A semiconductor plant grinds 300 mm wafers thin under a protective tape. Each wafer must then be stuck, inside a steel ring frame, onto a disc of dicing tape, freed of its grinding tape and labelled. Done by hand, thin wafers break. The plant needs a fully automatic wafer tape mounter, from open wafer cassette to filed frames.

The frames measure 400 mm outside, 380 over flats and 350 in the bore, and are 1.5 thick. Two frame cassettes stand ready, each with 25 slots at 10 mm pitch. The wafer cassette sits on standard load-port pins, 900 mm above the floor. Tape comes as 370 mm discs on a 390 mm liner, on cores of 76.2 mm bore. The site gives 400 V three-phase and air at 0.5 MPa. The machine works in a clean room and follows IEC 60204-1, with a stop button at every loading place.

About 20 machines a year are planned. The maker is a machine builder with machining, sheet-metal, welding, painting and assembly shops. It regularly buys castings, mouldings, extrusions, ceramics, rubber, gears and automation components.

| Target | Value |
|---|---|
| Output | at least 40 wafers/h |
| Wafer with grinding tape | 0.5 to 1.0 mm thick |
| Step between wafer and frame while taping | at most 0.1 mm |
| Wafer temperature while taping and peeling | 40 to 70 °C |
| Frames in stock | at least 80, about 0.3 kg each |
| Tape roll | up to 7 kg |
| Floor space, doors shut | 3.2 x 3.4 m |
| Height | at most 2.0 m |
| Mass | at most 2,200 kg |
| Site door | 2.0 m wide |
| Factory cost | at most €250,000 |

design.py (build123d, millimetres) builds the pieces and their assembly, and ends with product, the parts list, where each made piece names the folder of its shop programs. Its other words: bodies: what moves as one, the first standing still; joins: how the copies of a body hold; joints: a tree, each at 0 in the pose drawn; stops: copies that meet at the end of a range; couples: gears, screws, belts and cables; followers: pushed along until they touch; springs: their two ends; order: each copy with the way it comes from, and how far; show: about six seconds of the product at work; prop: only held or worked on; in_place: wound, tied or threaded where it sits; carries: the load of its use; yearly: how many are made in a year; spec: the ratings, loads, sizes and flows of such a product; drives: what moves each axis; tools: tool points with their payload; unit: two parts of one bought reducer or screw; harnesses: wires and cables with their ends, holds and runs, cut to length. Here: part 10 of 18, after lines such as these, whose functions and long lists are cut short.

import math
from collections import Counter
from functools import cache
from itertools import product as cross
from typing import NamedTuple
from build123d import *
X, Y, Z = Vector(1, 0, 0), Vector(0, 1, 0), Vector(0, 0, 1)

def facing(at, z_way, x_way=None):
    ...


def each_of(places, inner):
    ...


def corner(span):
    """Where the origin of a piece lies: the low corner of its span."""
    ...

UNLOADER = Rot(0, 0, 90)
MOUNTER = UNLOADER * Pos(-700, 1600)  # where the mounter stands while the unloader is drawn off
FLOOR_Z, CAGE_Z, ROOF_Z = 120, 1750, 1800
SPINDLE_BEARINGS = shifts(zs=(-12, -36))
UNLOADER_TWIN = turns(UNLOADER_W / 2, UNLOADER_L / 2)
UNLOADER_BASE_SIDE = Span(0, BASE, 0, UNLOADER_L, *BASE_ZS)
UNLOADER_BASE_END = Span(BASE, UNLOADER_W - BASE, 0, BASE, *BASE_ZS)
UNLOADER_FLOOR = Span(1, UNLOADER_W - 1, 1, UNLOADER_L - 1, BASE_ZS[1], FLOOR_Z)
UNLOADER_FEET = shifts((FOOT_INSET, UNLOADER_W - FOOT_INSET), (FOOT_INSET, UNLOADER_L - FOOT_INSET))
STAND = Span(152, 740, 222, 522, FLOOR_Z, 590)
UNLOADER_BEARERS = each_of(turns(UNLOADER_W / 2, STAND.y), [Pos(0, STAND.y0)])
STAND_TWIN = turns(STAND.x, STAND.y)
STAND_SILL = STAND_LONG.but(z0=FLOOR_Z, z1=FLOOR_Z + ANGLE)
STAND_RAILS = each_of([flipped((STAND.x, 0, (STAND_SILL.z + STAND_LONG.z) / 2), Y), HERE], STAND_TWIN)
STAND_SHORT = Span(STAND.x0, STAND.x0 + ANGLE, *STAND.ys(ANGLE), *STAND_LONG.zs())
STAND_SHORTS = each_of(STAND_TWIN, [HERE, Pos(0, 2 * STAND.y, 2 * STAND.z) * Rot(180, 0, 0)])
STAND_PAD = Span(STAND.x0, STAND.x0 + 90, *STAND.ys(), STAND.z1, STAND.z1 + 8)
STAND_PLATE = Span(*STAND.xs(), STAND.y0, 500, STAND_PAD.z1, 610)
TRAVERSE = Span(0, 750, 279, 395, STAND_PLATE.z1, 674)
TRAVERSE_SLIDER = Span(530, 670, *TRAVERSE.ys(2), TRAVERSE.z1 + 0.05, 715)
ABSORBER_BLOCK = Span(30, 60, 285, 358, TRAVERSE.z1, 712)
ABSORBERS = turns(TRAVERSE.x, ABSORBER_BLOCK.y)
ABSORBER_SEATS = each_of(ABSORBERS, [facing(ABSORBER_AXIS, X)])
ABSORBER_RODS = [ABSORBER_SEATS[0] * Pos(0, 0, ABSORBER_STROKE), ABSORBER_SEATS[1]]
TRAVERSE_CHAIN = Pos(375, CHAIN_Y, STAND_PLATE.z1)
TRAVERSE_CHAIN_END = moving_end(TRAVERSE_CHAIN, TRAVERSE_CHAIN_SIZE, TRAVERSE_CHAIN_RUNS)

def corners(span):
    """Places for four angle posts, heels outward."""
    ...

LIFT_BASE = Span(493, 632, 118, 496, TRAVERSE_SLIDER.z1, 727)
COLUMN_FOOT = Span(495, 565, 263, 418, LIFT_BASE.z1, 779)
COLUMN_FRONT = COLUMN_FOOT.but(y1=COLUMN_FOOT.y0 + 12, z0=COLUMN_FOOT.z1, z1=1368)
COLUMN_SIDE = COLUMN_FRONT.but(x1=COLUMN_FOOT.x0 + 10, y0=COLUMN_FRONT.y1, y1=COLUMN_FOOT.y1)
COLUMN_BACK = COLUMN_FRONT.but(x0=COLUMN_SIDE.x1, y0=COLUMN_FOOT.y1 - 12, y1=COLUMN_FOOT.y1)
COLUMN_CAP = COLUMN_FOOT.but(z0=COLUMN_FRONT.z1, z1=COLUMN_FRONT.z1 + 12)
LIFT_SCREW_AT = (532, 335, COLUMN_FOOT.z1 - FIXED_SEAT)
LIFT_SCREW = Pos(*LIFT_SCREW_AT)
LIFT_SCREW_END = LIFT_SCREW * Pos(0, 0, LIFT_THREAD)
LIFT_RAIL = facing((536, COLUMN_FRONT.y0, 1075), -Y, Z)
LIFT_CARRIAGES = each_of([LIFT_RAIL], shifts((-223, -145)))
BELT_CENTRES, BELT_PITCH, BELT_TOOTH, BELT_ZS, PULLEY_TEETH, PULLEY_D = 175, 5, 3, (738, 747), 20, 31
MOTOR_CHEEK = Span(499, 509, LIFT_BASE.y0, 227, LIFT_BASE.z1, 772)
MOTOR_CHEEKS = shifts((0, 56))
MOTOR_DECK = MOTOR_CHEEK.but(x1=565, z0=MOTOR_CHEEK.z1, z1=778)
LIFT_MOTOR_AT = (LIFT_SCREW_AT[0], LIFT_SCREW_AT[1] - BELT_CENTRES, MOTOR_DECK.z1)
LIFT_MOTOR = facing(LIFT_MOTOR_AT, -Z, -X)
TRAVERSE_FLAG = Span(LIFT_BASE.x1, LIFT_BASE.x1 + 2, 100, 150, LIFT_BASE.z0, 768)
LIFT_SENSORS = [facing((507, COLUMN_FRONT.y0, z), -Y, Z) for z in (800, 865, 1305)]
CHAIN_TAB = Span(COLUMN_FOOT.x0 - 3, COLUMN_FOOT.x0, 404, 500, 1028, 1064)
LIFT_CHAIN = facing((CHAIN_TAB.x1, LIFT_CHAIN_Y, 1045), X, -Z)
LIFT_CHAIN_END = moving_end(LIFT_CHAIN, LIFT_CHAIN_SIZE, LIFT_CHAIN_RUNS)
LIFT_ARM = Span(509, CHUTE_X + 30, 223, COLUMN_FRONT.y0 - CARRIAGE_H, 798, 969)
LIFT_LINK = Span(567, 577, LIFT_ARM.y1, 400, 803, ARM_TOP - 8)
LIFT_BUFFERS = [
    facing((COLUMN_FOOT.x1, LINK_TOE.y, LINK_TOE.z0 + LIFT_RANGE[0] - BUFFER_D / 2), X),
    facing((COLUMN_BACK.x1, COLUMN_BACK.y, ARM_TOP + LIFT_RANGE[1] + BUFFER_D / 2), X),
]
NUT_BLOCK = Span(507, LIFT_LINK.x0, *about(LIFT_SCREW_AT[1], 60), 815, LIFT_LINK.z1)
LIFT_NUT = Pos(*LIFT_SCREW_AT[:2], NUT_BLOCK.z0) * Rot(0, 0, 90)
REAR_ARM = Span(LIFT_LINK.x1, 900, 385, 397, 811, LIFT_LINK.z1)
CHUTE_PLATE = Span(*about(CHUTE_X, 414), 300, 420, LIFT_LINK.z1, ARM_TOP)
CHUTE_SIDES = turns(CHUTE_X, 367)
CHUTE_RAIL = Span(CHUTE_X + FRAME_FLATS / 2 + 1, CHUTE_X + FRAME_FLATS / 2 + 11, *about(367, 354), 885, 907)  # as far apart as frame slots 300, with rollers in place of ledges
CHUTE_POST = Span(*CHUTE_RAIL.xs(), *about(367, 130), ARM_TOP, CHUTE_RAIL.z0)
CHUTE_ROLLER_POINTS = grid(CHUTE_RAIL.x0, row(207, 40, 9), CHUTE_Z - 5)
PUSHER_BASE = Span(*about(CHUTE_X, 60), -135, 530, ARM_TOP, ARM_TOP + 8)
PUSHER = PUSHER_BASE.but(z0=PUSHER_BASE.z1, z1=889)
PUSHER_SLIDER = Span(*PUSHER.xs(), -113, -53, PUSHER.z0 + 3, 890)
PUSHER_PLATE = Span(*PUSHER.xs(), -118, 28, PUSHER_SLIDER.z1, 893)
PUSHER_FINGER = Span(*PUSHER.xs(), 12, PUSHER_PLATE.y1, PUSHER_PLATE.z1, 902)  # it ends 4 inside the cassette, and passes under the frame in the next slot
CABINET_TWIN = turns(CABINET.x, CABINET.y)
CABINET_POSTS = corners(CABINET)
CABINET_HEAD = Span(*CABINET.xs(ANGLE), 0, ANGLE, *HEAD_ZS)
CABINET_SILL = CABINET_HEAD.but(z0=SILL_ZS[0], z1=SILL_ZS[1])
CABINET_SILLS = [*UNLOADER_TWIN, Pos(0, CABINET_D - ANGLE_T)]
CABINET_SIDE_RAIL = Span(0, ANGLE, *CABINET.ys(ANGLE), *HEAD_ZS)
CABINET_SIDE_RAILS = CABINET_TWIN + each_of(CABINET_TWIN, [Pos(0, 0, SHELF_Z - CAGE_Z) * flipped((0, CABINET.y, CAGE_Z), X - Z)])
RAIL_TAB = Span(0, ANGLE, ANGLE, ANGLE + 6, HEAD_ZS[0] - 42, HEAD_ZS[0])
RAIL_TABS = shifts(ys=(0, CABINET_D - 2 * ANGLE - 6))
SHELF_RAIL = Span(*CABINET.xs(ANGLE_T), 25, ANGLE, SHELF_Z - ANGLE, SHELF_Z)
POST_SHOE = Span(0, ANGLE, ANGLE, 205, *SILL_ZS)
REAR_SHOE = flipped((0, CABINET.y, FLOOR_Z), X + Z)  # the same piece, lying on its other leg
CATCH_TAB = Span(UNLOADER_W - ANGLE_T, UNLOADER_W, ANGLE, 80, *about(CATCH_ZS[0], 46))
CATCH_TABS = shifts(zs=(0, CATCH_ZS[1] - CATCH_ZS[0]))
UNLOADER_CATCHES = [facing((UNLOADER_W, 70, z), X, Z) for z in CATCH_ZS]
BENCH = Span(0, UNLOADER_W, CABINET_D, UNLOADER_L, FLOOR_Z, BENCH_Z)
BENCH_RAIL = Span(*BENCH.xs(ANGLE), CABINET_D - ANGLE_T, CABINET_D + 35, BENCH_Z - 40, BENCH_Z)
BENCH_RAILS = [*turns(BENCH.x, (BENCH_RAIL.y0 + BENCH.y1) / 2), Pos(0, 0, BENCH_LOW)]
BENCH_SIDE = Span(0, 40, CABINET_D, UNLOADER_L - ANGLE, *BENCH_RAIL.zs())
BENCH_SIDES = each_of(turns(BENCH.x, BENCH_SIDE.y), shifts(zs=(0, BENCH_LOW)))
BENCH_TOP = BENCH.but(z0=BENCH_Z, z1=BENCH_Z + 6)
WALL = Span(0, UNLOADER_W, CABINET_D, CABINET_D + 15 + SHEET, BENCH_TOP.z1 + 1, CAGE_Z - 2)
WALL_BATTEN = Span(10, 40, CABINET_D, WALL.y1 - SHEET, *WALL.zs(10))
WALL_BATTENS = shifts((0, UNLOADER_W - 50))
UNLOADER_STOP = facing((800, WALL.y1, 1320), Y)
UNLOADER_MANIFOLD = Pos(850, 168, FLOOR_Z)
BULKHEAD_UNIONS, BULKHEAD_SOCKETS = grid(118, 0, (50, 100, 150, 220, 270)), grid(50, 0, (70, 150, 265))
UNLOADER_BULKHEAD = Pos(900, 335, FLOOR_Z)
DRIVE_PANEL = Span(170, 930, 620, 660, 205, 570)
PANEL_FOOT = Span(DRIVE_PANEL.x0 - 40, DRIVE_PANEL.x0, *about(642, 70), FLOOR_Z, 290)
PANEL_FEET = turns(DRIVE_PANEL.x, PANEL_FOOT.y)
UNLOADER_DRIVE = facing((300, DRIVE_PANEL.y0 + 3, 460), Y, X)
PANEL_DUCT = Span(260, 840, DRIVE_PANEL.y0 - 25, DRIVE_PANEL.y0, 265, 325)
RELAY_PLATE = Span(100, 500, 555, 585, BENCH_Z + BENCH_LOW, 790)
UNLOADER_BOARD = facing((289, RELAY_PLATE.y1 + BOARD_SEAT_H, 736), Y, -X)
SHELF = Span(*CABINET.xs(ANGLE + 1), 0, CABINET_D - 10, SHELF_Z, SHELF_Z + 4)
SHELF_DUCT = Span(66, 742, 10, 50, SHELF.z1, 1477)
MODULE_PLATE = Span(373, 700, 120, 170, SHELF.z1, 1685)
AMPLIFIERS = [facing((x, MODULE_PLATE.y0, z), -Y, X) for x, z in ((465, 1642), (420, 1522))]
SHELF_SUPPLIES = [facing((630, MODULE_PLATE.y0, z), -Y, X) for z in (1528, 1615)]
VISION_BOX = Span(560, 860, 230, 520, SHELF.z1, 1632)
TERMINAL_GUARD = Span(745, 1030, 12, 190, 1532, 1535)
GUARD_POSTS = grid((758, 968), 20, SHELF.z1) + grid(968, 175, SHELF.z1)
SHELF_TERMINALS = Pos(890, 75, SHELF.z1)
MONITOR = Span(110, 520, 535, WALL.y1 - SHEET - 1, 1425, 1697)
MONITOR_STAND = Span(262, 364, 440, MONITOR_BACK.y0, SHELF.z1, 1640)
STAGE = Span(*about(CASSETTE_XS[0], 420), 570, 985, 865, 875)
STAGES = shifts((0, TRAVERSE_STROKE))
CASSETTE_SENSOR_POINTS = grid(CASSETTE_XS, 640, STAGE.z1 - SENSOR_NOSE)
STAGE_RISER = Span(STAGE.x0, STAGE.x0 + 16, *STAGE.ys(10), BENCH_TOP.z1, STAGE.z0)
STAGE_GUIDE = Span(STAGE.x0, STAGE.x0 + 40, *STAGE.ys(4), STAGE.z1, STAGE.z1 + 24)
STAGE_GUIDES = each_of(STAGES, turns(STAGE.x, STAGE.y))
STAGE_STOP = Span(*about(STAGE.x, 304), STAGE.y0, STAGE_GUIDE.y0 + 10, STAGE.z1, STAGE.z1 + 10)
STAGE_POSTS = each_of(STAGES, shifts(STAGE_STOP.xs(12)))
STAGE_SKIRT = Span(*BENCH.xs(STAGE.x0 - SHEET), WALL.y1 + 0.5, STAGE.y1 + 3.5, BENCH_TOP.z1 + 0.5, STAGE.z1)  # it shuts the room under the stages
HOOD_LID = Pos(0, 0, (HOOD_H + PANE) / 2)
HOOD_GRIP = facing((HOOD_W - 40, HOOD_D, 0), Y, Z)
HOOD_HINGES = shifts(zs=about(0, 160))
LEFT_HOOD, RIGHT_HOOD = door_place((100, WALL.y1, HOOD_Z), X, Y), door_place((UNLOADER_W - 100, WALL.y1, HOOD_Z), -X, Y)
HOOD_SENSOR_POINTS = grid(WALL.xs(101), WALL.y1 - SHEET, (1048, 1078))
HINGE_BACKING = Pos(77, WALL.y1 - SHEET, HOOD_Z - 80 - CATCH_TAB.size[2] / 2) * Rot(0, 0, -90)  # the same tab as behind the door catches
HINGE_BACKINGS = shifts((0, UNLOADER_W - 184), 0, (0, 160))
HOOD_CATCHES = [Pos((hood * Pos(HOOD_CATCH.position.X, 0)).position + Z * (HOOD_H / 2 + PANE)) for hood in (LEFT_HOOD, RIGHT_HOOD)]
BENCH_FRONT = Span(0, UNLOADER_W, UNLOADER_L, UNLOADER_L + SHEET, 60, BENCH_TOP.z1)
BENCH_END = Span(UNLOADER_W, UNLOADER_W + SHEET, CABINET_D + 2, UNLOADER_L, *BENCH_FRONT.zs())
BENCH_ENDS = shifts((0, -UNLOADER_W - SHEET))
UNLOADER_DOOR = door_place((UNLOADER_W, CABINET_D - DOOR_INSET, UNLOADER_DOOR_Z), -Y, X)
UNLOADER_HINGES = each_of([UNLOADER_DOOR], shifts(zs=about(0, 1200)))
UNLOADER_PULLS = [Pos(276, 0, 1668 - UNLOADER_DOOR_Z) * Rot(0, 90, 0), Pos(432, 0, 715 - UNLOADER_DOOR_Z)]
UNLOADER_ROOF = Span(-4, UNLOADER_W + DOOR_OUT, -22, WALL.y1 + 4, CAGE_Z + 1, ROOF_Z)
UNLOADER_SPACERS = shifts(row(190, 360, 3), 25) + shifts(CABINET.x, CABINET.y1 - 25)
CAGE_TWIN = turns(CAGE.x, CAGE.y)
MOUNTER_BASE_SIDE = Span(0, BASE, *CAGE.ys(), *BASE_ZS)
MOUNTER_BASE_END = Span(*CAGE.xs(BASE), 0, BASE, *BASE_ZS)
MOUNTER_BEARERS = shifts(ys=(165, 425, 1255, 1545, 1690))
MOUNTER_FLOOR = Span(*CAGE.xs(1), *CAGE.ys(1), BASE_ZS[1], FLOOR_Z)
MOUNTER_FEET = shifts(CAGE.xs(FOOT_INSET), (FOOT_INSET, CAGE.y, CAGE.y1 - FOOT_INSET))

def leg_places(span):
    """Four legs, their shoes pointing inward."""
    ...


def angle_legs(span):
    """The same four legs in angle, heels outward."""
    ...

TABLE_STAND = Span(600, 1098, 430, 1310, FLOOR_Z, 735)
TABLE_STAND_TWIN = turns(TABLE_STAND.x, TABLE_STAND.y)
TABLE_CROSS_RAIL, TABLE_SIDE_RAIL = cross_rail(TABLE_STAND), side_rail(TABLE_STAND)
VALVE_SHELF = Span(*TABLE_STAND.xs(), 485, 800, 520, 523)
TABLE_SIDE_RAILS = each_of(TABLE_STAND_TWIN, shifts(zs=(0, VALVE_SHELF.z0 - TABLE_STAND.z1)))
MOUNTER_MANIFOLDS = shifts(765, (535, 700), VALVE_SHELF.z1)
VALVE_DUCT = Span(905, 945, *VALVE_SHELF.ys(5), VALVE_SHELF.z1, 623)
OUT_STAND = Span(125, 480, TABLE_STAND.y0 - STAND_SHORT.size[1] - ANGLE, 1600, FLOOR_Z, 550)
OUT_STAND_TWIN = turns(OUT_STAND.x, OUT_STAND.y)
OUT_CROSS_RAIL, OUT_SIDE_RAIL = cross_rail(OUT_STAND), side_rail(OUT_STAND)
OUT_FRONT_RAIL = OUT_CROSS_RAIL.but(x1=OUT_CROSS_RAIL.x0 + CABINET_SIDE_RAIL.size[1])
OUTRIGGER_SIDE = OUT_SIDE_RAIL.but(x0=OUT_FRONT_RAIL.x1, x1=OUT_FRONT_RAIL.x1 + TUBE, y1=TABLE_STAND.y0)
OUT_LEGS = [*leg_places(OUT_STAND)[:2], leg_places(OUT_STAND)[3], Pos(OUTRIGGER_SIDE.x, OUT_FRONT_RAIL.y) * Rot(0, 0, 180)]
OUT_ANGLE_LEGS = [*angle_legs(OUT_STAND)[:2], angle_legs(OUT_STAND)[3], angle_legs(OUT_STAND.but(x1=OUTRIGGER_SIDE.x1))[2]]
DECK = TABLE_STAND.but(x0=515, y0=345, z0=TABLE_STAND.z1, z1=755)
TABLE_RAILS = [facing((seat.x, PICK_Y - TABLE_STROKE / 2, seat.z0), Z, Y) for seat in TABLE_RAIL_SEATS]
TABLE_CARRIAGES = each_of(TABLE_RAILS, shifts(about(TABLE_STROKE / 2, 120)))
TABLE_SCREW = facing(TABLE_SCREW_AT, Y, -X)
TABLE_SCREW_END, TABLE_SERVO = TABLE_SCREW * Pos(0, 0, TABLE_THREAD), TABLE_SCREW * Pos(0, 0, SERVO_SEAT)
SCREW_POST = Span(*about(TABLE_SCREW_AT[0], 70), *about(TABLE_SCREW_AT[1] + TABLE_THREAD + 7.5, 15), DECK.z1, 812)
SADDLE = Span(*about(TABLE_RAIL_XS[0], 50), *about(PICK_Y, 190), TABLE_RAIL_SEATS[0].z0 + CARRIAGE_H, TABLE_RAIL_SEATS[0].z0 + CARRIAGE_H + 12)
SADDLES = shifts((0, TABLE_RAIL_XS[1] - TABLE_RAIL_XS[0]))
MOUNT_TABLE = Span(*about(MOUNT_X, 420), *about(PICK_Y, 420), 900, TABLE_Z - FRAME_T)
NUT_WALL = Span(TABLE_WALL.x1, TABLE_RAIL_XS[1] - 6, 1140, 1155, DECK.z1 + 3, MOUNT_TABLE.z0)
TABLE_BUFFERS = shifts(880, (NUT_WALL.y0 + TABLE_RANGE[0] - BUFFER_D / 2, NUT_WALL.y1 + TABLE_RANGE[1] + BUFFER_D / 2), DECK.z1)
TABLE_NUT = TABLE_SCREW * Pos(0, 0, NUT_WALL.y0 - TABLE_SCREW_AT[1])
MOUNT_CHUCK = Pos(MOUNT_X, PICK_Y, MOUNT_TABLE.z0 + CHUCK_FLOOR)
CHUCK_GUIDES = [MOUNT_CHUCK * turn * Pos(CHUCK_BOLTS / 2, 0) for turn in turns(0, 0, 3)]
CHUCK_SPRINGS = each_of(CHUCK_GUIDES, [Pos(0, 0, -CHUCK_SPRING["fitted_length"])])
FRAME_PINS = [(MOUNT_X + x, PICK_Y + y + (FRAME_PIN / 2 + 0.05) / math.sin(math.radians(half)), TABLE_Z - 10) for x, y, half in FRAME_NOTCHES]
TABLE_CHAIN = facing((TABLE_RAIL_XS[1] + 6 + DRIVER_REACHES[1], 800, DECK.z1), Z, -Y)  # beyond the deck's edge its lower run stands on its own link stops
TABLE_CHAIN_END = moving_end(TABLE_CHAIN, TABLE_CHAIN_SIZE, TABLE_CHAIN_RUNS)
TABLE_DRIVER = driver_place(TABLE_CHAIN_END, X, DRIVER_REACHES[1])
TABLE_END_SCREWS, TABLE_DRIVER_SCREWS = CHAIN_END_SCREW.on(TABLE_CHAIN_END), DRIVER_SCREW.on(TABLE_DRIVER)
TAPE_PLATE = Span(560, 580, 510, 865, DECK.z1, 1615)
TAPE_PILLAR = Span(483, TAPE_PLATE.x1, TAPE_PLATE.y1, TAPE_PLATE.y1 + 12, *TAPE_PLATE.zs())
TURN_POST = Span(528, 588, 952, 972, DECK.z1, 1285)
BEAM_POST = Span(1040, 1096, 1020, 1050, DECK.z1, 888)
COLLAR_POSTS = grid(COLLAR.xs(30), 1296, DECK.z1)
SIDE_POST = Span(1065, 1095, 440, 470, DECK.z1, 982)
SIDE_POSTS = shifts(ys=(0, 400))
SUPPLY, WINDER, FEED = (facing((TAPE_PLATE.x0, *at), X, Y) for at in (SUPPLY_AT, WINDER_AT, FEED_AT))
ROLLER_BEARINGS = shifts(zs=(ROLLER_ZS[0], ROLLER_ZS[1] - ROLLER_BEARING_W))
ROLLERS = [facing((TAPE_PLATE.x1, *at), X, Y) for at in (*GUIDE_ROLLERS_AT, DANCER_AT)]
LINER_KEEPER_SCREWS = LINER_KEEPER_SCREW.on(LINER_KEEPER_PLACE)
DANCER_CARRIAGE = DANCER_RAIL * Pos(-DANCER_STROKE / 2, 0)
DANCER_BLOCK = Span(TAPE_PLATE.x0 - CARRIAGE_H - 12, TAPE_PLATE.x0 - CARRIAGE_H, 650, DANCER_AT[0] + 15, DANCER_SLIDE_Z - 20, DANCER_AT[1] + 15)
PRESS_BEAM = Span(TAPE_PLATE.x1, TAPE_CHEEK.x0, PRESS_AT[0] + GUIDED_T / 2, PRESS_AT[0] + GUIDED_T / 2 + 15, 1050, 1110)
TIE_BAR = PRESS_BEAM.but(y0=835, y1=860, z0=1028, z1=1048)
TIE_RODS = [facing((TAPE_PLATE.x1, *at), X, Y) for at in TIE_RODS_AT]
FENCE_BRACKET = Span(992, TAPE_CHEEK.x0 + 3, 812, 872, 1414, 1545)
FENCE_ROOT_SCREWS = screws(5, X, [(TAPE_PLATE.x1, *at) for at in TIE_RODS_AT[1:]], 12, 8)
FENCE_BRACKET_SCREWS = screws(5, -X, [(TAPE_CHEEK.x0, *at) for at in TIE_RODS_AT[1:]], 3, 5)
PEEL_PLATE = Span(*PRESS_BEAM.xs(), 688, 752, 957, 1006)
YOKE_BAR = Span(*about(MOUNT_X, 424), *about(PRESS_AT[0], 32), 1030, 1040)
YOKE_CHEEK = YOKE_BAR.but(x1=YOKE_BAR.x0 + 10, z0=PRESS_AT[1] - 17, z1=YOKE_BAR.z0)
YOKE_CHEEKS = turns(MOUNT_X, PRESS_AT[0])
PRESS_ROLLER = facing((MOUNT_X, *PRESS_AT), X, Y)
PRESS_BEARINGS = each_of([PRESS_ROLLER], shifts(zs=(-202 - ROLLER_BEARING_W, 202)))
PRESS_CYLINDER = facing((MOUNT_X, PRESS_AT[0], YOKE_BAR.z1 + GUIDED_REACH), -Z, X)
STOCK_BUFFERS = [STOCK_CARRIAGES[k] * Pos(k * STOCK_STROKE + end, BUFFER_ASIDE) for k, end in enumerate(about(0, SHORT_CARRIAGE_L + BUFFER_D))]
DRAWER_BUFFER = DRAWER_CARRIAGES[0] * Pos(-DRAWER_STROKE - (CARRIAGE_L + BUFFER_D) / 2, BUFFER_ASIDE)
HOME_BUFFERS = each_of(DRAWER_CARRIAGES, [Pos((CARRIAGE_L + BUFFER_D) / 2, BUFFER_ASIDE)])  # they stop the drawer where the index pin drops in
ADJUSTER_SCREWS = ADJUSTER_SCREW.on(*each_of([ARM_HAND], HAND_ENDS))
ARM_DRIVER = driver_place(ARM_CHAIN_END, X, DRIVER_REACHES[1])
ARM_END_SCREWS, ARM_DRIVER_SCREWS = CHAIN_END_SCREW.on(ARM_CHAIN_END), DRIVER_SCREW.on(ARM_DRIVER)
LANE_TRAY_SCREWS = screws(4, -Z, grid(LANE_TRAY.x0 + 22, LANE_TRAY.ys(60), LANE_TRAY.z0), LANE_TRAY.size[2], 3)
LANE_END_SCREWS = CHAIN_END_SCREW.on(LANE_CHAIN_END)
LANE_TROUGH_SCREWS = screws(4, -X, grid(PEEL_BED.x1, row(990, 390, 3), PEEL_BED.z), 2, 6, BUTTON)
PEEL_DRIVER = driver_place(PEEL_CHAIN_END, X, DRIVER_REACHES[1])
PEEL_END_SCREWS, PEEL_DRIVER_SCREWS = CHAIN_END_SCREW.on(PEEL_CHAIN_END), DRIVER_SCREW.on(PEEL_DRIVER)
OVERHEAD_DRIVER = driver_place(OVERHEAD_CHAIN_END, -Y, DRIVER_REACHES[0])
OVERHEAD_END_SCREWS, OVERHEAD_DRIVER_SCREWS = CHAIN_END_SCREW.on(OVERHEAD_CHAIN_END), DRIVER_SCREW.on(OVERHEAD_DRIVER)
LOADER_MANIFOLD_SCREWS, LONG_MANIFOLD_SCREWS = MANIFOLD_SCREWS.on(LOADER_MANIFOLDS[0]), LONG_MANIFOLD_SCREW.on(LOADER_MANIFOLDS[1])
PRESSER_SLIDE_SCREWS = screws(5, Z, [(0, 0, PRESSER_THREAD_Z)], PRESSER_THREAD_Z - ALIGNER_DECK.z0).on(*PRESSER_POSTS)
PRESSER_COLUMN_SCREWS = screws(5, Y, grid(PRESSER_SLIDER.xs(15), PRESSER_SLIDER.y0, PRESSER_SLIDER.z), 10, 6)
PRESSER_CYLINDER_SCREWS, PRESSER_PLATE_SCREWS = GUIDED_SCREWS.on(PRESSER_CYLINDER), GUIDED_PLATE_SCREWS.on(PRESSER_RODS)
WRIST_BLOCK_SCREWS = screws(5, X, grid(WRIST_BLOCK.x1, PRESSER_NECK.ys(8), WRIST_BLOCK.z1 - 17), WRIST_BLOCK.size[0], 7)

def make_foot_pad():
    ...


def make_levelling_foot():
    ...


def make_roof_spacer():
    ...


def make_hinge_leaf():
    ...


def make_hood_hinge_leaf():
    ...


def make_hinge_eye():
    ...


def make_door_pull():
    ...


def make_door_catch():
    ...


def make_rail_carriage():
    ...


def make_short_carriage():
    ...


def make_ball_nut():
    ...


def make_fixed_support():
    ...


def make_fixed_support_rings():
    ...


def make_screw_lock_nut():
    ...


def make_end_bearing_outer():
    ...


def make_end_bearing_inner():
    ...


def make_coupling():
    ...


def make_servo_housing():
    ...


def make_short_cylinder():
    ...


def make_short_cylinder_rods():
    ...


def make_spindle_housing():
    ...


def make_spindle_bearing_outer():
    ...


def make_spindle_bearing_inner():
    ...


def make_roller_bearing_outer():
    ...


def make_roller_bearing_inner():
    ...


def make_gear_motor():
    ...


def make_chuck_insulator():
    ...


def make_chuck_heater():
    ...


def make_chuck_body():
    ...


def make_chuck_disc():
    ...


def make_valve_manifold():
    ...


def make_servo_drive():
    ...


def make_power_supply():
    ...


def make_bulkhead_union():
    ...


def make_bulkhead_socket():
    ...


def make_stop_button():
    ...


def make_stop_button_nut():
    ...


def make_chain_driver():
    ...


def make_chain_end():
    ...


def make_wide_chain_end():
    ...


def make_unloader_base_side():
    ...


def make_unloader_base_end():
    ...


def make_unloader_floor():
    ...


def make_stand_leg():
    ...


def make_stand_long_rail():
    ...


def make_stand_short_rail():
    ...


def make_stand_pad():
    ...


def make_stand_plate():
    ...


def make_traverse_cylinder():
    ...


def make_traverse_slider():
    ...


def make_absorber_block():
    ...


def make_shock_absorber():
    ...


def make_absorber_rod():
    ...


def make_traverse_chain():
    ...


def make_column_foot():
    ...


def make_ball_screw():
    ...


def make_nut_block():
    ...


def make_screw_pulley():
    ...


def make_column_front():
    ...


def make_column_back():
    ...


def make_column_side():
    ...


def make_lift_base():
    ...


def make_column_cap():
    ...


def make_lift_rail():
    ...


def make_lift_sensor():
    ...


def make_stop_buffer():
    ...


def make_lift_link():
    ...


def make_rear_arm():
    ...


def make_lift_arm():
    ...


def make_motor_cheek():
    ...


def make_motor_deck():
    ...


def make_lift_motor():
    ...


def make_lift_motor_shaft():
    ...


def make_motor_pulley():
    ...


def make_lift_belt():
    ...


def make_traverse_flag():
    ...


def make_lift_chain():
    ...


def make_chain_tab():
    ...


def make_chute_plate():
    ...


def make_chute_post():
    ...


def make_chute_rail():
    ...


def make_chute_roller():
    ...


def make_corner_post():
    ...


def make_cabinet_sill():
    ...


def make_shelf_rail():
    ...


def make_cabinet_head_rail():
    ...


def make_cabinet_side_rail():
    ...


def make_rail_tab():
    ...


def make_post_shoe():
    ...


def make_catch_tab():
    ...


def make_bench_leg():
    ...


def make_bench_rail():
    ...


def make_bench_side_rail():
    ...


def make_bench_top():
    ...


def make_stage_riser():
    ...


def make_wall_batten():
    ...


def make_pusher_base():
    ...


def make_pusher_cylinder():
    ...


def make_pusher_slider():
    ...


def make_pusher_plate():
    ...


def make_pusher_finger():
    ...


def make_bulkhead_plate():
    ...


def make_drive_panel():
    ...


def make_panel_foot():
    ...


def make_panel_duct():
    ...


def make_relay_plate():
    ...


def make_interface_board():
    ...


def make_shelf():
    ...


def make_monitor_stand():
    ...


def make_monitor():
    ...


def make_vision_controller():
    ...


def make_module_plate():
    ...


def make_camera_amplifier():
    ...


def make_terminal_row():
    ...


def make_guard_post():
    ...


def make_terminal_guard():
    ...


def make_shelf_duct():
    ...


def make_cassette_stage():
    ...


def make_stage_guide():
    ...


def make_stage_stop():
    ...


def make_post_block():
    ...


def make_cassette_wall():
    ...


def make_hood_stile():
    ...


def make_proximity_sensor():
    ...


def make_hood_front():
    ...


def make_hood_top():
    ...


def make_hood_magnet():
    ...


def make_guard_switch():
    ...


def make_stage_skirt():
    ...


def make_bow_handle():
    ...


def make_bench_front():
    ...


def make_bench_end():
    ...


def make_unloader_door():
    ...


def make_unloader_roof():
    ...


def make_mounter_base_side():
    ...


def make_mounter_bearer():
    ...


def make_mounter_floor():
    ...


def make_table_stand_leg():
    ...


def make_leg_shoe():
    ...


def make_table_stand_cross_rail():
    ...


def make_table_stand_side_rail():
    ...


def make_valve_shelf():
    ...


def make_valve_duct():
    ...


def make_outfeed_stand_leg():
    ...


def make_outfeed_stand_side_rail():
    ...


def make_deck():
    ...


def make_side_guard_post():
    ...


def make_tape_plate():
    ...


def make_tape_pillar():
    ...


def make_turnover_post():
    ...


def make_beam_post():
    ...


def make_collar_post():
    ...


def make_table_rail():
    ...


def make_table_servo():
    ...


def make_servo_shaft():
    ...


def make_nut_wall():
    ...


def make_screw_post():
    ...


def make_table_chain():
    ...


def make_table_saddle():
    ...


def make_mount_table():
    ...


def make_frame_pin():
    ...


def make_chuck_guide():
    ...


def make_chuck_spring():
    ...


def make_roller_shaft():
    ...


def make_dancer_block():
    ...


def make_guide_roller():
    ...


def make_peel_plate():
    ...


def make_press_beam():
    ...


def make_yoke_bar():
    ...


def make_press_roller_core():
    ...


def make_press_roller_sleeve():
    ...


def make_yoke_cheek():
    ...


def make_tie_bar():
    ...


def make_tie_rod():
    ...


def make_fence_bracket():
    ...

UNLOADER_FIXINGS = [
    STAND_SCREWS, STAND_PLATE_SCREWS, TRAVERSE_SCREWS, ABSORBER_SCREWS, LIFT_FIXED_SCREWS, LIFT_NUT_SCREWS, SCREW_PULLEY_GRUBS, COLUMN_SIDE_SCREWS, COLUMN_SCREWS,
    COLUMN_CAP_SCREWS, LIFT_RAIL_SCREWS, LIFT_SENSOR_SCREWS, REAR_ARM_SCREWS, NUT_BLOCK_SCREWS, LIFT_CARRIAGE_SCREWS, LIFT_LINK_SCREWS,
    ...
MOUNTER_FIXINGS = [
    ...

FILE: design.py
    TABLE_END_SCREWS, ARM_END_SCREWS, PEEL_END_SCREWS, OVERHEAD_END_SCREWS, TABLE_DRIVER_SCREWS, ARM_DRIVER_SCREWS, PEEL_DRIVER_SCREWS, OVERHEAD_DRIVER_SCREWS,
    LINER_KEEPER_SCREWS, FENCE_ROOT_SCREWS, FENCE_BRACKET_SCREWS, LANE_TRAY_SCREWS, LANE_TROUGH_SCREWS, LANE_END_SCREWS,
    ADJUSTER_SCREWS, LONG_MANIFOLD_SCREWS, PRESSER_SLIDE_SCREWS, PRESSER_COLUMN_SCREWS, PRESSER_CYLINDER_SCREWS, PRESSER_PLATE_SCREWS, WRIST_BLOCK_SCREWS,
]
FIXINGS = [(UNLOADER, fixing) for fixing in UNLOADER_FIXINGS] + [(MOUNTER, fixing) for fixing in MOUNTER_FIXINGS]


def screw_places(*size):
    return [section * seat * Pos(0, 0, -fixing.grip) * Rot(180, 0, 0) for section, fixing in FIXINGS if fixing[:3] == size for seat in fixing.seats]


if __name__ == "__main__":
    assembly = Compound(children=[
        *[UNLOADER * place * corner(UNLOADER_BASE_SIDE) * make_unloader_base_side() for place in UNLOADER_TWIN],  # Unloader base side
        *[UNLOADER * place * corner(UNLOADER_BASE_END) * make_unloader_base_end() for place in UNLOADER_TWIN + UNLOADER_BEARERS],  # Unloader base end
        *[UNLOADER * place * make_foot_pad() for place in UNLOADER_FEET],  # Foot pad
        *[UNLOADER * place * make_levelling_foot() for place in UNLOADER_FEET],  # Levelling foot
        UNLOADER * corner(UNLOADER_FLOOR) * make_unloader_floor(),  # Unloader floor-1
        *[UNLOADER * place * make_stand_leg() for place in corners(STAND)],  # Stand leg
        *[UNLOADER * place * corner(STAND_SILL) * make_stand_long_rail() for place in STAND_RAILS],  # Stand long rail
        *[UNLOADER * place * corner(STAND_SHORT) * make_stand_short_rail() for place in STAND_SHORTS],  # Stand short rail
        *[UNLOADER * place * corner(STAND_PAD) * make_stand_pad() for place in STAND_TWIN],  # Stand pad
        UNLOADER * corner(STAND_PLATE) * make_stand_plate(),  # Stand plate-1
        UNLOADER * corner(TRAVERSE) * make_traverse_cylinder(),  # Traverse cylinder-1
        UNLOADER * corner(TRAVERSE_SLIDER) * make_traverse_slider(),  # Traverse slider-1
        *[UNLOADER * place * corner(ABSORBER_BLOCK) * make_absorber_block() for place in ABSORBERS],  # Absorber block
        *[UNLOADER * place * make_shock_absorber() for place in ABSORBER_SEATS],  # Shock absorber
        *[UNLOADER * place * make_absorber_rod() for place in ABSORBER_RODS],  # Absorber rod
        UNLOADER * TRAVERSE_CHAIN * make_traverse_chain(),  # Traverse chain-1
        UNLOADER * TRAVERSE_CHAIN_END * make_wide_chain_end(),  # Wide chain end-1
        UNLOADER * corner(COLUMN_FOOT) * make_column_foot(),  # Column foot-1
        UNLOADER * LIFT_SCREW * make_fixed_support(),  # Fixed support-1
        UNLOADER * LIFT_SCREW * make_fixed_support_rings(),  # Fixed support rings-1
        UNLOADER * LIFT_SCREW * make_ball_screw(),  # Ball screw-1
        UNLOADER * LIFT_NUT * make_ball_nut(),  # Ball nut-1
        UNLOADER * corner(NUT_BLOCK) * make_nut_block(),  # Nut block-1
        UNLOADER * LIFT_SCREW * make_screw_lock_nut(),  # Screw lock nut-1
        UNLOADER * Pos(*LIFT_SCREW_AT[:2], BELT_ZS[0]) * make_screw_pulley(),  # Screw pulley-1
        UNLOADER * corner(COLUMN_FRONT) * make_column_front(),  # Column front-1
        UNLOADER * corner(COLUMN_BACK) * make_column_back(),  # Column back-1
        UNLOADER * corner(COLUMN_SIDE) * make_column_side(),  # Column side-1
        UNLOADER * corner(LIFT_BASE) * make_lift_base(),  # Lift base-1
        UNLOADER * corner(COLUMN_CAP) * make_column_cap(),  # Column cap-1
        UNLOADER * LIFT_SCREW_END * make_end_bearing_outer(),  # End bearing outer-1
        UNLOADER * LIFT_SCREW_END * make_end_bearing_inner(),  # End bearing inner-1
        UNLOADER * LIFT_RAIL * make_lift_rail(),  # Lift rail-1
        *[UNLOADER * place * make_rail_carriage() for place in LIFT_CARRIAGES],  # Rail carriage
        *[UNLOADER * place * make_lift_sensor() for place in LIFT_SENSORS],  # Lift sensor
        *[UNLOADER * place * make_stop_buffer() for place in LIFT_BUFFERS],  # Stop buffer
        UNLOADER * corner(LIFT_LINK) * make_lift_link(),  # Lift link-1
        UNLOADER * corner(REAR_ARM) * make_rear_arm(),  # Rear arm-1
        UNLOADER * corner(LIFT_ARM) * make_lift_arm(),  # Lift arm-1
        *[UNLOADER * place * corner(MOTOR_CHEEK) * make_motor_cheek() for place in MOTOR_CHEEKS],  # Motor cheek
        UNLOADER * corner(MOTOR_DECK) * make_motor_deck(),  # Motor deck-1
        UNLOADER * LIFT_MOTOR * make_lift_motor(),  # Lift motor-1
        UNLOADER * LIFT_MOTOR * make_lift_motor_shaft(),  # Lift motor shaft-1
        UNLOADER * Pos(*LIFT_MOTOR_AT[:2], BELT_ZS[0]) * make_motor_pulley(),  # Motor pulley-1
        UNLOADER * Pos(*LIFT_MOTOR_AT[:2], BELT_ZS[0]) * make_lift_belt(),  # Lift belt-1
        UNLOADER * corner(TRAVERSE_FLAG) * make_traverse_flag(),  # Traverse flag-1
        UNLOADER * LIFT_CHAIN * make_lift_chain(),  # Lift chain-1
        UNLOADER * LIFT_CHAIN_END * make_chain_end(),  # Chain end-1
        UNLOADER * corner(CHAIN_TAB) * make_chain_tab(),  # Chain tab-1
        UNLOADER * corner(CHUTE_PLATE) * make_chute_plate(),  # Chute plate-1
        *[UNLOADER * place * corner(CHUTE_POST) * make_chute_post() for place in CHUTE_SIDES],  # Chute post
        *[UNLOADER * place * corner(CHUTE_RAIL) * make_chute_rail() for place in CHUTE_SIDES],  # Chute rail
        *[UNLOADER * place * make_chute_roller() for place in each_of(CHUTE_SIDES, [facing(point, -X) for point in CHUTE_ROLLER_POINTS])],  # Chute roller
        *[UNLOADER * place * make_corner_post() for place in CABINET_POSTS],  # Corner post
        *[UNLOADER * place * corner(CABINET_SILL) * make_cabinet_sill() for place in CABINET_SILLS],  # Cabinet sill
        *[UNLOADER * place * corner(SHELF_RAIL) * make_shelf_rail() for place in CABINET_TWIN],  # Shelf rail
        *[UNLOADER * place * corner(CABINET_HEAD) * make_cabinet_head_rail() for place in CABINET_TWIN],  # Cabinet head rail
        *[UNLOADER * place * corner(CABINET_SIDE_RAIL) * make_cabinet_side_rail() for place in CABINET_SIDE_RAILS],  # Cabinet side rail
        *[UNLOADER * place * corner(RAIL_TAB) * make_rail_tab() for place in RAIL_TABS],  # Rail tab
        *[UNLOADER * place * corner(POST_SHOE) * make_post_shoe() for place in CABINET_TWIN + each_of(CABINET_TWIN, [REAR_SHOE])],  # Post shoe
        *[UNLOADER * place * corner(CATCH_TAB) * make_catch_tab() for place in CATCH_TABS],  # Catch tab
        *[UNLOADER * place * make_bench_leg() for place in corners(BENCH)[2:]],  # Bench leg
        *[UNLOADER * place * corner(BENCH_RAIL) * make_bench_rail() for place in BENCH_RAILS],  # Bench rail
        *[UNLOADER * place * corner(BENCH_SIDE) * make_bench_side_rail() for place in BENCH_SIDES],  # Bench side rail
        UNLOADER * corner(BENCH_TOP) * make_bench_top(),  # Bench top-1
        *[UNLOADER * place * corner(STAGE_RISER) * make_stage_riser() for place in STAGE_GUIDES],  # Stage riser
        *[UNLOADER * place * corner(WALL_BATTEN) * make_wall_batten() for place in WALL_BATTENS],  # Wall batten
        *[UNLOADER * place * make_hinge_leaf() for place in UNLOADER_HINGES],  # Hinge leaf
        UNLOADER * corner(PUSHER_BASE) * make_pusher_base(),  # Pusher base-1
        UNLOADER * corner(PUSHER) * make_pusher_cylinder(),  # Pusher cylinder-1
        UNLOADER * corner(PUSHER_SLIDER) * make_pusher_slider(),  # Pusher slider-1
        UNLOADER * corner(PUSHER_PLATE) * make_pusher_plate(),  # Pusher plate-1
        UNLOADER * corner(PUSHER_FINGER) * make_pusher_finger(),  # Pusher finger-1
        UNLOADER * UNLOADER_MANIFOLD * make_valve_manifold(),  # Valve manifold-1
        UNLOADER * UNLOADER_BULKHEAD * make_bulkhead_plate(),  # Bulkhead plate-1
        *[UNLOADER * place * make_bulkhead_union() for place in [UNLOADER_BULKHEAD * facing(point, -Y) for point in BULKHEAD_UNIONS]],  # Bulkhead union
        *[UNLOADER * place * make_bulkhead_socket() for place in [UNLOADER_BULKHEAD * facing(point, -Y) for point in BULKHEAD_SOCKETS]],  # Bulkhead socket
        UNLOADER * corner(DRIVE_PANEL) * make_drive_panel(),  # Drive panel-1
        *[UNLOADER * place * corner(PANEL_FOOT) * make_panel_foot() for place in PANEL_FEET],  # Panel foot
        UNLOADER * UNLOADER_DRIVE * make_servo_drive(),  # Servo drive-1
        UNLOADER * corner(PANEL_DUCT) * make_panel_duct(),  # Panel duct-1
        UNLOADER * corner(RELAY_PLATE) * make_relay_plate(),  # Relay plate-1
        UNLOADER * UNLOADER_BOARD * make_interface_board(),  # Interface board-1

        UNLOADER * corner(SHELF) * make_shelf(),  # Shelf-1
        UNLOADER * corner(MONITOR_STAND) * make_monitor_stand(),  # Monitor stand-1
        UNLOADER * corner(MONITOR) * make_monitor(),  # Monitor-1
        UNLOADER * corner(VISION_BOX) * make_vision_controller(),  # Vision controller-1
        UNLOADER * corner(MODULE_PLATE) * make_module_plate(),  # Module plate-1
        *[UNLOADER * place * make_camera_amplifier() for place in AMPLIFIERS],  # Camera amplifier
        *[UNLOADER * place * make_power_supply() for place in SHELF_SUPPLIES],  # Power supply
        UNLOADER * SHELF_TERMINALS * make_terminal_row(),  # Terminal row-1
        *[UNLOADER * place * make_guard_post() for place in [Pos(*point) for point in GUARD_POSTS]],  # Guard post
        UNLOADER * corner(TERMINAL_GUARD) * make_terminal_guard(),  # Terminal guard-1
        UNLOADER * corner(SHELF_DUCT) * make_shelf_duct(),  # Shelf duct-1
        *[UNLOADER * place * corner(STAGE) * make_cassette_stage() for place in STAGES],  # Cassette stage
        *[UNLOADER * place * corner(STAGE_GUIDE) * make_stage_guide() for place in STAGE_GUIDES],  # Stage guide
        *[UNLOADER * place * make_post_block() for place in STAGE_POSTS],  # Post block
        *[UNLOADER * place * corner(STAGE_STOP) * make_stage_stop() for place in STAGES],  # Stage stop
        UNLOADER * corner(WALL) * make_cassette_wall(),  # Cassette wall-1
        *[UNLOADER * place * HINGE_BACKING * make_catch_tab() for place in HINGE_BACKINGS],  # Catch tab
        *[UNLOADER * place * make_hood_hinge_leaf() for place in each_of([LEFT_HOOD, RIGHT_HOOD], HOOD_HINGES)],  # Hood hinge leaf
        *[UNLOADER * place * make_hinge_eye() for place in each_of([LEFT_HOOD], HOOD_HINGES)],  # Hinge eye
        *[UNLOADER * place * make_hinge_eye() for place in each_of([RIGHT_HOOD], HOOD_HINGES)],  # Hinge eye
        UNLOADER * LEFT_HOOD * make_hood_stile(),  # Hood stile-1
        UNLOADER * RIGHT_HOOD * make_hood_stile(),  # Hood stile-2
        *[UNLOADER * place * make_proximity_sensor() for place in [facing(point, -Y) for point in HOOD_SENSOR_POINTS]],  # Proximity sensor
        *[UNLOADER * facing(point, -Z) * make_proximity_sensor() for point in CASSETTE_SENSOR_POINTS],  # Proximity sensor
        UNLOADER * UNLOADER_STOP * make_stop_button(),  # Stop button-1
        UNLOADER * UNLOADER_STOP * make_stop_button_nut(),  # Stop button nut-1
        UNLOADER * LEFT_HOOD * make_hood_front(),  # Hood front-1
        UNLOADER * HOOD_LID * LEFT_HOOD * make_hood_top(),  # Hood top-1
        UNLOADER * LEFT_HOOD * HOOD_GRIP * make_bow_handle(),  # Bow handle-1
        UNLOADER * RIGHT_HOOD * make_hood_front(),  # Hood front-2
        UNLOADER * HOOD_LID * RIGHT_HOOD * make_hood_top(),  # Hood top-2
        *[UNLOADER * place * make_hood_magnet() for place in HOOD_CATCHES],  # Hood magnet
        UNLOADER * RIGHT_HOOD * HOOD_GRIP * make_bow_handle(),  # Bow handle-2
        UNLOADER * corner(BENCH_FRONT) * make_bench_front(),  # Bench front-1
        *[UNLOADER * place * corner(BENCH_END) * make_bench_end() for place in BENCH_ENDS],  # Bench end
        UNLOADER * corner(STAGE_SKIRT) * make_stage_skirt(),  # Stage skirt-1
        *[UNLOADER * place * make_guard_switch() for place in HOOD_CATCHES],  # Guard switch
        *[UNLOADER * place * make_door_catch() for place in UNLOADER_CATCHES],  # Door catch
        *[UNLOADER * place * make_hinge_eye() for place in UNLOADER_HINGES],  # Hinge eye
        UNLOADER * UNLOADER_DOOR * make_unloader_door(),  # Unloader door-1
        *[UNLOADER * place * make_door_pull() for place in each_of([UNLOADER_DOOR], UNLOADER_PULLS)],  # Door pull
        *[UNLOADER * place * make_roof_spacer() for place in each_of(UNLOADER_SPACERS, [Pos(0, 0, CAGE_Z)])],  # Roof spacer
        UNLOADER * corner(UNLOADER_ROOF) * make_unloader_roof(),  # Unloader roof-1
        *[MOUNTER * place * corner(MOUNTER_BASE_SIDE) * make_mounter_base_side() for place in CAGE_TWIN],  # Mounter base side
        *[MOUNTER * place * corner(MOUNTER_BASE_END) * make_mounter_bearer() for place in CAGE_TWIN + MOUNTER_BEARERS],  # Mounter bearer
        *[MOUNTER * place * make_foot_pad() for place in MOUNTER_FEET],  # Foot pad
        *[MOUNTER * place * make_levelling_foot() for place in MOUNTER_FEET],  # Levelling foot
        MOUNTER * corner(MOUNTER_FLOOR) * make_mounter_floor(),  # Mounter floor-1
        *[MOUNTER * place * make_table_stand_leg() for place in angle_legs(TABLE_STAND)],  # Table stand leg
        *[MOUNTER * place * make_leg_shoe() for place in leg_places(TABLE_STAND)],  # Leg shoe
        *[MOUNTER * place * corner(TABLE_CROSS_RAIL) * make_table_stand_cross_rail() for place in TABLE_STAND_TWIN],  # Table stand cross rail
        *[MOUNTER * place * corner(TABLE_SIDE_RAIL) * make_table_stand_side_rail() for place in TABLE_SIDE_RAILS],  # Table stand side rail
        MOUNTER * corner(VALVE_SHELF) * make_valve_shelf(),  # Valve shelf-1
        *[MOUNTER * place * make_valve_manifold() for place in MOUNTER_MANIFOLDS],  # Valve manifold
        MOUNTER * corner(VALVE_DUCT) * make_valve_duct(),  # Valve duct-1
        *[MOUNTER * place * make_outfeed_stand_leg() for place in OUT_ANGLE_LEGS],  # Outfeed stand leg
        *[MOUNTER * place * make_leg_shoe() for place in OUT_LEGS],  # Leg shoe
        MOUNTER * Pos(OUT_STAND.x - TABLE_CROSS_RAIL.size[0] / 2, OUT_STAND.y1, OUT_CROSS_RAIL.z0) * make_table_stand_cross_rail(),  # Table stand cross rail-3
        *[MOUNTER * place * corner(OUT_SIDE_RAIL) * make_outfeed_stand_side_rail() for place in OUT_STAND_TWIN],  # Outfeed stand side rail
        MOUNTER * Pos(OUT_FRONT_RAIL.x1, OUT_FRONT_RAIL.y0, OUT_FRONT_RAIL.z0) * Rot(0, 0, 90) * make_cabinet_side_rail(),  # Cabinet side rail-5
        MOUNTER * Pos(OUTRIGGER_SIDE.x1, OUTRIGGER_SIDE.y1, OUTRIGGER_SIDE.z0) * Rot(0, 0, 180) * make_stand_short_rail(),  # Stand short rail-5
        MOUNTER * corner(DECK) * make_deck(),  # Deck-1
        *[MOUNTER * place * corner(SIDE_POST) * make_side_guard_post() for place in SIDE_POSTS],  # Side guard post
        MOUNTER * corner(TAPE_PLATE) * make_tape_plate(),  # Tape plate-1
        MOUNTER * corner(TAPE_PILLAR) * make_tape_pillar(),  # Tape pillar-1
        MOUNTER * corner(TURN_POST) * make_turnover_post(),  # Turnover post-1
        MOUNTER * corner(BEAM_POST) * make_beam_post(),  # Beam post-1
        *[MOUNTER * place * make_collar_post() for place in [Pos(*point) for point in COLLAR_POSTS]],  # Collar post
        *[MOUNTER * place * make_table_rail() for place in TABLE_RAILS],  # Table rail
        *[MOUNTER * place * make_short_carriage() for place in TABLE_CARRIAGES],  # Short carriage
        MOUNTER * TABLE_SCREW * make_servo_housing(),  # Servo housing-1
        MOUNTER * TABLE_SCREW * make_fixed_support(),  # Fixed support-2
        MOUNTER * TABLE_SCREW * make_fixed_support_rings(),  # Fixed support rings-2
        MOUNTER * TABLE_SCREW * make_ball_screw(),  # Ball screw-2
        MOUNTER * TABLE_NUT * make_ball_nut(),  # Ball nut-2
        MOUNTER * corner(NUT_WALL) * make_nut_wall(),  # Nut wall-1
        MOUNTER * TABLE_SCREW * make_screw_lock_nut(),  # Screw lock nut-2
        MOUNTER * TABLE_SCREW * make_coupling(),  # Coupling-1
        MOUNTER * TABLE_SERVO * make_table_servo(),  # Table servo-1
        MOUNTER * TABLE_SERVO * make_servo_shaft(),  # Servo shaft-1
        MOUNTER * corner(SCREW_POST) * make_screw_post(),  # Screw post-1
        MOUNTER * TABLE_SCREW_END * make_end_bearing_outer(),  # End bearing outer-2
        MOUNTER * TABLE_SCREW_END * make_end_bearing_inner(),  # End bearing inner-2
        MOUNTER * TABLE_CHAIN * make_table_chain(),  # Table chain-1
        MOUNTER * TABLE_CHAIN_END * make_wide_chain_end(),  # Wide chain end-2
        *[MOUNTER * place * make_stop_buffer() for place in (*TABLE_BUFFERS, *STOCK_BUFFERS, DRAWER_BUFFER, *HOME_BUFFERS)],  # Stop buffer
        *[MOUNTER * place * make_chain_driver() for place in (TABLE_DRIVER, ARM_DRIVER, PEEL_DRIVER, OVERHEAD_DRIVER)],  # Chain driver
        *[MOUNTER * place * corner(SADDLE) * make_table_saddle() for place in SADDLES],  # Table saddle
        MOUNTER * corner(MOUNT_TABLE) * make_mount_table(),  # Mount table-1
        MOUNTER * MOUNT_CHUCK * make_chuck_insulator(),  # Chuck insulator-1
        MOUNTER * MOUNT_CHUCK * make_chuck_heater(),  # Chuck heater-1
        MOUNTER * MOUNT_CHUCK * make_chuck_body(),  # Chuck body-1
        MOUNTER * MOUNT_CHUCK * make_chuck_disc(),  # Chuck disc-1
        *[MOUNTER * place * make_frame_pin() for place in [Pos(*point) for point in FRAME_PINS]],  # Frame pin
        *[MOUNTER * place * make_chuck_guide() for place in CHUCK_GUIDES],  # Chuck guide
        *[MOUNTER * place * make_chuck_spring() for place in CHUCK_SPRINGS],  # Chuck spring
        *[MOUNTER * place * make_roller_shaft() for place in ROLLERS[:-1]],  # Roller shaft
        MOUNTER * DANCER_CARRIAGE * make_rail_carriage(),  # Rail carriage-3
        MOUNTER * corner(DANCER_BLOCK) * make_dancer_block(),  # Dancer block-1
        *[MOUNTER * place * make_roller_shaft() for place in ROLLERS[-1:]],  # Roller shaft
        MOUNTER * ROLLERS[0] * make_guide_roller(),  # Guide roller-1
        *[MOUNTER * place * make_roller_bearing_outer() for place in each_of([ROLLERS[0]], ROLLER_BEARINGS)],  # Roller bearing outer
        *[MOUNTER * place * make_roller_bearing_inner() for place in each_of([ROLLERS[0]], ROLLER_BEARINGS)],  # Roller bearing inner
        MOUNTER * ROLLERS[1] * make_guide_roller(),  # Guide roller-2
        *[MOUNTER * place * make_roller_bearing_outer() for place in each_of([ROLLERS[1]], ROLLER_BEARINGS)],  # Roller bearing outer
        *[MOUNTER * place * make_roller_bearing_inner() for place in each_of([ROLLERS[1]], ROLLER_BEARINGS)],  # Roller bearing inner
        MOUNTER * ROLLERS[2] * make_guide_roller(),  # Guide roller-3
        *[MOUNTER * place * make_roller_bearing_outer() for place in each_of([ROLLERS[2]], ROLLER_BEARINGS)],  # Roller bearing outer
        *[MOUNTER * place * make_roller_bearing_inner() for place in each_of([ROLLERS[2]], ROLLER_BEARINGS)],  # Roller bearing inner
        MOUNTER * ROLLERS[3] * make_guide_roller(),  # Guide roller-4
        *[MOUNTER * place * make_roller_bearing_outer() for place in each_of([ROLLERS[3]], ROLLER_BEARINGS)],  # Roller bearing outer
        *[MOUNTER * place * make_roller_bearing_inner() for place in each_of([ROLLERS[3]], ROLLER_BEARINGS)],  # Roller bearing inner
        MOUNTER * ROLLERS[4] * make_guide_roller(),  # Guide roller-5
        *[MOUNTER * place * make_roller_bearing_outer() for place in each_of([ROLLERS[4]], ROLLER_BEARINGS)],  # Roller bearing outer
        *[MOUNTER * place * make_roller_bearing_inner() for place in each_of([ROLLERS[4]], ROLLER_BEARINGS)],  # Roller bearing inner
        MOUNTER * ROLLERS[5] * make_guide_roller(),  # Guide roller-6
        *[MOUNTER * place * make_roller_bearing_outer() for place in each_of([ROLLERS[5]], ROLLER_BEARINGS)],  # Roller bearing outer
        *[MOUNTER * place * make_roller_bearing_inner() for place in each_of([ROLLERS[5]], ROLLER_BEARINGS)],  # Roller bearing inner
        MOUNTER * corner(PEEL_PLATE) * make_peel_plate(),  # Peel plate-1
        MOUNTER * corner(PRESS_BEAM) * make_press_beam(),  # Press beam-1
        MOUNTER * PRESS_CYLINDER * make_short_cylinder(),  # Short cylinder-1
        MOUNTER * PRESS_CYLINDER * make_short_cylinder_rods(),  # Short cylinder rods-1
        MOUNTER * corner(YOKE_BAR) * make_yoke_bar(),  # Yoke bar-1
        MOUNTER * PRESS_ROLLER * make_press_roller_core(),  # Press roller core-1
        MOUNTER * PRESS_ROLLER * make_press_roller_sleeve(),  # Press roller sleeve-1
        *[MOUNTER * place * make_roller_bearing_inner() for place in PRESS_BEARINGS],  # Roller bearing inner
        *[MOUNTER * place * make_roller_bearing_outer() for place in PRESS_BEARINGS],  # Roller bearing outer
        *[MOUNTER * place * corner(YOKE_CHEEK) * make_yoke_cheek() for place in YOKE_CHEEKS],  # Yoke cheek
        MOUNTER * corner(TIE_BAR) * make_tie_bar(),  # Tie bar-1
        *[MOUNTER * place * make_tie_rod() for place in TIE_RODS],  # Tie rod
        MOUNTER * corner(FENCE_BRACKET) * make_fence_bracket(),  # Fence bracket-1
        MOUNTER * SUPPLY * make_spindle_housing(),  # Spindle housing-1
        *[MOUNTER * place * make_spindle_bearing_outer() for place in each_of([SUPPLY], SPINDLE_BEARINGS)],  # Spindle bearing outer
        *[MOUNTER * place * make_spindle_bearing_inner() for place in each_of([SUPPLY], SPINDLE_BEARINGS)],  # Spindle bearing inner
        MOUNTER * SUPPLY * make_gear_motor(),  # Gear motor-1
